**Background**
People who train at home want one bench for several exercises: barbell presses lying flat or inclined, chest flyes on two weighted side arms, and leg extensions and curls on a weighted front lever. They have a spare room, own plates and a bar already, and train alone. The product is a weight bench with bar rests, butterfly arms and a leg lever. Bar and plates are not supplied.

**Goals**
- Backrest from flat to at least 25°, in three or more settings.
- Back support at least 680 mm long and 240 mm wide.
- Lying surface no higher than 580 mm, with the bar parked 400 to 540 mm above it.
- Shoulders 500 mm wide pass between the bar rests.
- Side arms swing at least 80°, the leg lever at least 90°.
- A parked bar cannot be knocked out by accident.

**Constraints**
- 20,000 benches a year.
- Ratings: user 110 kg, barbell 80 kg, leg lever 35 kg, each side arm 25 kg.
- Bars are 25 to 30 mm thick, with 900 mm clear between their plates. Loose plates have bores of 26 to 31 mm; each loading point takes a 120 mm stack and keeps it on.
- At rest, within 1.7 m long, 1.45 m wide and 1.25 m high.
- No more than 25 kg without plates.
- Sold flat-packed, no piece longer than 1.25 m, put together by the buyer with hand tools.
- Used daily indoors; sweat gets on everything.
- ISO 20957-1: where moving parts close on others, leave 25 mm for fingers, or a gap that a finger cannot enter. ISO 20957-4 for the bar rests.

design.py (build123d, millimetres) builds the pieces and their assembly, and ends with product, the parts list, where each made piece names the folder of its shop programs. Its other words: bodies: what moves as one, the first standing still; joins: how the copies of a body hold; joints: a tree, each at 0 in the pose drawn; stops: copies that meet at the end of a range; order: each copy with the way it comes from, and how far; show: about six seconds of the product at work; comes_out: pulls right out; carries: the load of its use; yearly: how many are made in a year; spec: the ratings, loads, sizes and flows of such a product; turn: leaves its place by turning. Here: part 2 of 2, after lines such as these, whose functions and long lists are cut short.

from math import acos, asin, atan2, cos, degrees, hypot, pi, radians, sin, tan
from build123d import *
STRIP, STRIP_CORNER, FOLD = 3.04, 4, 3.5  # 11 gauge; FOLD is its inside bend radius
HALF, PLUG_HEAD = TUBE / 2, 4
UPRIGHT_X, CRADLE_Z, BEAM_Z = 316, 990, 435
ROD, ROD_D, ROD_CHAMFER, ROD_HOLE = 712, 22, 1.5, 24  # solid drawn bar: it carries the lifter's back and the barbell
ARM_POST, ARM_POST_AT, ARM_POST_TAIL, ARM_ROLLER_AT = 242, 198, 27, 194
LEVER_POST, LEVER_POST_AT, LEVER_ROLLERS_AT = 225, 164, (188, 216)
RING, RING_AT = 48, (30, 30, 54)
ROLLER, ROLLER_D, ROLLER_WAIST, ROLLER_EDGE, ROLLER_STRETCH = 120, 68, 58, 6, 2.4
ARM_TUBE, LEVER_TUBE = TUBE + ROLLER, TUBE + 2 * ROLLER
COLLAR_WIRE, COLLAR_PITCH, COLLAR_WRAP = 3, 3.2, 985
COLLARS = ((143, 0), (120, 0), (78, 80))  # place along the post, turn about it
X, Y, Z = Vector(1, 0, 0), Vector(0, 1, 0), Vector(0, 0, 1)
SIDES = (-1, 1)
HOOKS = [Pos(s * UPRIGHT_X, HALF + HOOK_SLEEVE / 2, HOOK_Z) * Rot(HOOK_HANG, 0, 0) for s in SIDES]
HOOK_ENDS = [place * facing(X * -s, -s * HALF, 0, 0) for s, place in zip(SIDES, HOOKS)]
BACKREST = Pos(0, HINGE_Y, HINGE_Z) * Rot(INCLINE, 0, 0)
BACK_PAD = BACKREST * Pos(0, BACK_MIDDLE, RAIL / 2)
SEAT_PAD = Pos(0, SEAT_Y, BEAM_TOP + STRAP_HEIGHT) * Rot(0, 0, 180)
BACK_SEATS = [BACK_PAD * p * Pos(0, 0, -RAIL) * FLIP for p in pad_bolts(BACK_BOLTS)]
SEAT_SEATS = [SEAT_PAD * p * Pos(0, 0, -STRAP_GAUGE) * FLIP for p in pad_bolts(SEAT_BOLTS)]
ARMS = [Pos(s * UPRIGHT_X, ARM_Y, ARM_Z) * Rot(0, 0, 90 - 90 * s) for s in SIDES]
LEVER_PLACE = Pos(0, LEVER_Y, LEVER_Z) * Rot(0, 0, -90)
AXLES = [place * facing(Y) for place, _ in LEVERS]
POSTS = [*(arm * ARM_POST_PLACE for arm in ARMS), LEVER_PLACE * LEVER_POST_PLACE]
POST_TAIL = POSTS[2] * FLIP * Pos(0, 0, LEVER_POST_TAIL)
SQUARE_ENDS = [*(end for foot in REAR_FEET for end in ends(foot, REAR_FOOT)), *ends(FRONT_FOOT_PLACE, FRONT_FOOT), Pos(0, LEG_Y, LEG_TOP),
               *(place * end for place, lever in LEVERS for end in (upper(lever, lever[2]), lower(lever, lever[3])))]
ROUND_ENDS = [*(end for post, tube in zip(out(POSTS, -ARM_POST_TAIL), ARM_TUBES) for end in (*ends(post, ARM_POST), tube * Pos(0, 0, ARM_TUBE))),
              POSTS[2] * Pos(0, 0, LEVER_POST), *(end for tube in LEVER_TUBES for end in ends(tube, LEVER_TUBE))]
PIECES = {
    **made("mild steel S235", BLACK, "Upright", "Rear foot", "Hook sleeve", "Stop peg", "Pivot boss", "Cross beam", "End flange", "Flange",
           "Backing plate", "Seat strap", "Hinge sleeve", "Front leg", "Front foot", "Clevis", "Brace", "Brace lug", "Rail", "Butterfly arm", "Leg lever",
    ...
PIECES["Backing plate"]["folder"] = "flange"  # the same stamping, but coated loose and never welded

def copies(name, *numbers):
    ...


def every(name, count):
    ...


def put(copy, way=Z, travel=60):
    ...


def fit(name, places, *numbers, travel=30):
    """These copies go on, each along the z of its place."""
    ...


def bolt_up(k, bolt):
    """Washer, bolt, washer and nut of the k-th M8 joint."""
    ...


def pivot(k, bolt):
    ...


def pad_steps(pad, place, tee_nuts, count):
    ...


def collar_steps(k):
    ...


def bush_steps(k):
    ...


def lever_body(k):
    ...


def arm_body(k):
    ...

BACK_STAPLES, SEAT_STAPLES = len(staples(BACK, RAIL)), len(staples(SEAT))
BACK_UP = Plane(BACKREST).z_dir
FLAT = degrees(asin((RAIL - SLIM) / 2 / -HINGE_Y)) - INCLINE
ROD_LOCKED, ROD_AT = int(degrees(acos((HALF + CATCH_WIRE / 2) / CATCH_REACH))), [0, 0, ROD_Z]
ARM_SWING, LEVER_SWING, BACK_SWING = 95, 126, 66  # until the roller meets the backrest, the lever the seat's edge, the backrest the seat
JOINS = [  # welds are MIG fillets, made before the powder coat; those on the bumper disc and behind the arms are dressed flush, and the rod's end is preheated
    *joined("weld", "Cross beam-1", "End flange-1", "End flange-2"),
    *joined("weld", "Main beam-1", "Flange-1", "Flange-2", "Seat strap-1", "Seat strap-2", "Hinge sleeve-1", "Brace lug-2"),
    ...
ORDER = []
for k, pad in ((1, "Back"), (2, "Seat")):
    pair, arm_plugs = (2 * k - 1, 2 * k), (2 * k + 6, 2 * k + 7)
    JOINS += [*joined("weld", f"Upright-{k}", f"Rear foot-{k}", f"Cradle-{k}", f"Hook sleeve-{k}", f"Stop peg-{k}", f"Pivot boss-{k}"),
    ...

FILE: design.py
ORDER += [
    {"group": "cross beam", "steps": [put("Cross beam-1"), put("End flange-1", -X), put("End flange-2", X)]},
    {"group": "main beam", "steps": [put("Main beam-1"), put("Flange-1", Y), put("Flange-2", -Y), put("Seat strap-1"), put("Seat strap-2"), put("Hinge sleeve-1"),
                                     put("Brace lug-2", -Z)]},
    {"group": "front leg", "steps": [put("Front foot-1"), put("Front leg-1"), put("Flange-3", Y), put("Clevis-1", -Y), put("Brace lug-1", Y),
                                     *fit("Square plug", SQUARE_ENDS, 5, 6, 7)]},
    {"group": "rod", "steps": [put("Incline rod-1"), put("Rod catch-1", Y)]},
    {"group": "lever", "steps": [put("Leg lever-1"), *fit("Hub", AXLES, 3, travel=50), put("Lever post-1", Plane(POSTS[2]).z_dir, LEVER_POST),
                                 *fit("Stop ring", POSTS, 3, travel=LEVER_POST), *fit("Bumper disc", [POST_TAIL], 1), *bush_steps(3),
                                 *fit("Square plug", SQUARE_ENDS, 12, 13), *fit("Round plug", ROUND_ENDS, 7), put("Bumper-3", Plane(POST_TAIL).z_dir)]},
    *pad_steps("Back", BACK_PAD, (1, 2, 3, 4), BACK_STAPLES), *pad_steps("Seat", SEAT_PAD, (5, 6, 7, 8), SEAT_STAPLES),
    *(collar_steps(k) for k in (1, 2, 3)),
    put("@upright 1"), put("@cross beam", X), put("Backing plate-1", -X), *bolt_up(1, "Frame bolt-1"), *bolt_up(2, "Frame bolt-2"),
    put("@upright 2", X), put("Backing plate-2", X), *bolt_up(3, "Frame bolt-3"), *bolt_up(4, "Frame bolt-4"),
    put("@main beam", -Y), put("Backing plate-3", Y), *bolt_up(5, "Frame bolt-5"), *bolt_up(6, "Frame bolt-6"),
    put("@front leg", -Y), *bolt_up(9, "Leg bolt-3"), *bolt_up(10, "Leg bolt-4"),
    put("Brace-1", X), *bolt_up(7, "Leg bolt-1"), *bolt_up(8, "Leg bolt-2"),
    put("Left hook-1", -X, 70), put("Right hook-1", X, 70), *fit("Wave washer", HOOK_ENDS, 1, 2), *fit("Hook nut", HOOK_ENDS, 1, 2),
    put("@rod", -X, ROD),
    put("@rail 1", BACK_UP), put("@rail 2", BACK_UP),
    put("Hinge washer-1", X, 12), put("Hinge bolt-1", X, 130), put("Hinge washer-2", -X, 25), put("Hinge nut-1", -X, 25),
    put("@Back pad", BACK_UP), put("@Seat pad"), *fit("M6 washer", BACK_SEATS + SEAT_SEATS, *range(1, 9), travel=10),
    *fit("Back bolt", BACK_SEATS, 1, 2, 3, 4, travel=40), *fit("Seat bolt", SEAT_SEATS, 1, 2, 3, 4),
    put("@lever", -Y, 100), *pivot(3, "Lever bolt-1"),
    *(put(tube, X, LEVER_TUBE) for tube in every("Lever roller tube", 2)), *fit("Round plug", ROUND_ENDS, 8, 9, 10, 11),
    *(put(f"Roller-{k}", X * (-1) ** k, ROLLER + 10) for k in (3, 4, 5, 6)),
    put("M10 washer-7", -Y), put("@arm 1", -Y), *pivot(1, "Arm bolt-1"), put("M10 washer-8", -Y), put("@arm 2", -Y), *pivot(2, "Arm bolt-2"),
    *(put(f"@collar {k}", Plane(post).z_dir, LEVER_POST) for k, post in enumerate(POSTS, 1)),
]


def hinge(name, at, axis, **more):
    return {"name": name, "type": "hinge", "on": "frame", "moves": name, "at": list(at), "axis": list(axis), **more}


def collar_slide(k, lever, post, reach):
    """Squeezed, a collar also turns on its post"""
    along, place = COLLARS[k - 1][0], Plane(POSTS[k - 1])
    return {"name": f"collar {k}", "type": "slide", "on": lever, "moves": f"collar {k}", "at": list(place.origin), "axis": list(place.z_dir),
            "range": [RING_AT[k - 1] + STRIP + COLLAR_WIRE / 2 - along, reach + 2 * PLUG_HEAD - along], "comes_out": True, "holds_by": [f"Collar-{k}", post]}


product = {
    "name": "Weight bench with butterfly arms and leg lever",
    "yearly": 20000,
    "pieces": PIECES,
    "bodies": {
        "frame": ["Main beam-1"],
        "backrest": [*every("Rail", 2), *every("Rail plug", 4), *(f"Back {layer}-1" for layer in ("board", "foam", "cover", "border", "lining")),
                     *every("Back bolt", 4), *every("M6 washer", 4), *every("Tee nut", 4), *every("Back staple", BACK_STAPLES)],
        "rod": ["Incline rod-1", "Rod catch-1"],
        "left arm": arm_body(1),
        "right arm": arm_body(2),
        "leg lever": ["Leg lever-1", "Lever post-1", "Bumper disc-1", "Bumper-3", *every("Lever roller tube", 2), *copies("Roller", 3, 4, 5, 6),
                      *copies("Round plug", *range(7, 12)), *lever_body(3)],
        **{f"collar {k}": [f"Collar-{k}", *copies("Grip", 2 * k - 1, 2 * k)] for k in (1, 2, 3)},
        "left hook": ["Left hook-1", "Hook nut-1", "Wave washer-1"],
        "right hook": ["Right hook-1", "Hook nut-2", "Wave washer-2"],
    },
    "joins": JOINS,
    "joints": [
        # The rod also goes into the two lower pairs of holes, for 23 and 15 degrees; only the top pair is a joint here
        {"name": "rod", "type": "turn-slide", "on": "frame", "moves": "rod", "at": ROD_AT, "axis": list(-X),
         "range": {"turn": [-ROD_LOCKED, ROD_LOCKED], "slide": [0, ROD]}, "comes_out": True},
        hinge("backrest", BACKREST.position, X, range=[FLAT, BACK_SWING], after={"rod.slide": ROD}, holds_by=["Rail-1", "Incline rod-1"]),
        hinge("left arm", ARMS[0].position, Y, range=[0, ARM_SWING], holds_by="hand"),
        hinge("right arm", ARMS[1].position, -Y, range=[0, ARM_SWING], holds_by="hand"),
        hinge("leg lever", LEVER_PLACE.position, -X, range=[0, LEVER_SWING], holds_by="hand"),
        *(collar_slide(k, arm, f"Arm post-{k}", ARM_POST - ARM_POST_TAIL) for k, arm in enumerate(("left arm", "right arm"), 1)),
        collar_slide(3, "leg lever", "Lever post-1", LEVER_POST),
        hinge("left hook", HOOKS[0].position, X, holds_by=["Wave washer-1", "Hook sleeve-1"]),
        hinge("right hook", HOOKS[1].position, X, holds_by=["Wave washer-2", "Hook sleeve-2"]),
    ],
    "stops": [
        {"joint": "left arm", "at": 0, "between": ["Butterfly arm-1", "Bumper-1"]},
        {"joint": "right arm", "at": 0, "between": ["Butterfly arm-2", "Bumper-2"]},
        {"joint": "leg lever", "at": 0, "between": ["Bumper-3", "Front leg-1"]},
        {"joint": "rod.turn", "at": ROD_LOCKED, "between": ["Rod catch-1", "Upright-1"]},
        {"joint": "backrest", "at": FLAT, "between": ["Rail-1", "Cross beam-1"]},
    ],
    "order": ORDER,
    "show": [
        {"move": {"left arm": 75, "right arm": 75}, "seconds": 1},
        {"move": {"left arm": 0, "right arm": 0}, "seconds": 0.8},
        {"move": {"leg lever": 85}, "seconds": 1},
        {"move": {"leg lever": 0}, "seconds": 0.8},
        {"move": {"backrest": 6, "rod.slide": ROD}, "seconds": 0.6},
        {"move": {"backrest": FLAT}, "seconds": 0.6},
        {"move": {"backrest": 6}, "seconds": 0.6},
        {"move": {"rod.slide": 0}, "seconds": 0.5},
        {"move": {"backrest": 0, "rod.turn": ROD_LOCKED, "left hook": 160, "right hook": 160}, "seconds": 0.7},
    ],
    "spec": {
        "size": [1285, 1560, 1090],
        # Rated for a 110 kg user, an 80 kg barbell, 35 kg on the leg lever and 25 kg on each arm.
        "loads": [{"on": "Lever post-1", "newtons": 350, "way": list(-Z)}, *({"on": post, "newtons": 250, "way": list(-Z)} for post in every("Arm post", 2)),
                  *({"on": f"Cradle-{k}", "newtons": 400, "way": list(-Z), "at": [s * UPRIGHT_X, 0, CRADLE_Z]} for k, s in enumerate(SIDES, 1))],
    },
    # The backrest takes the trunk of the lifter and the barbell together.
    "carries": [{"on": ["Seat cover-1"], "newtons": 1100}, {"on": ["Back cover-1"], "newtons": 1450}, {"on": every("Cradle", 2), "newtons": 800},
                {"on": ["Lever post-1"], "newtons": 350}, {"on": every("Arm post", 2), "newtons": 500}],
}
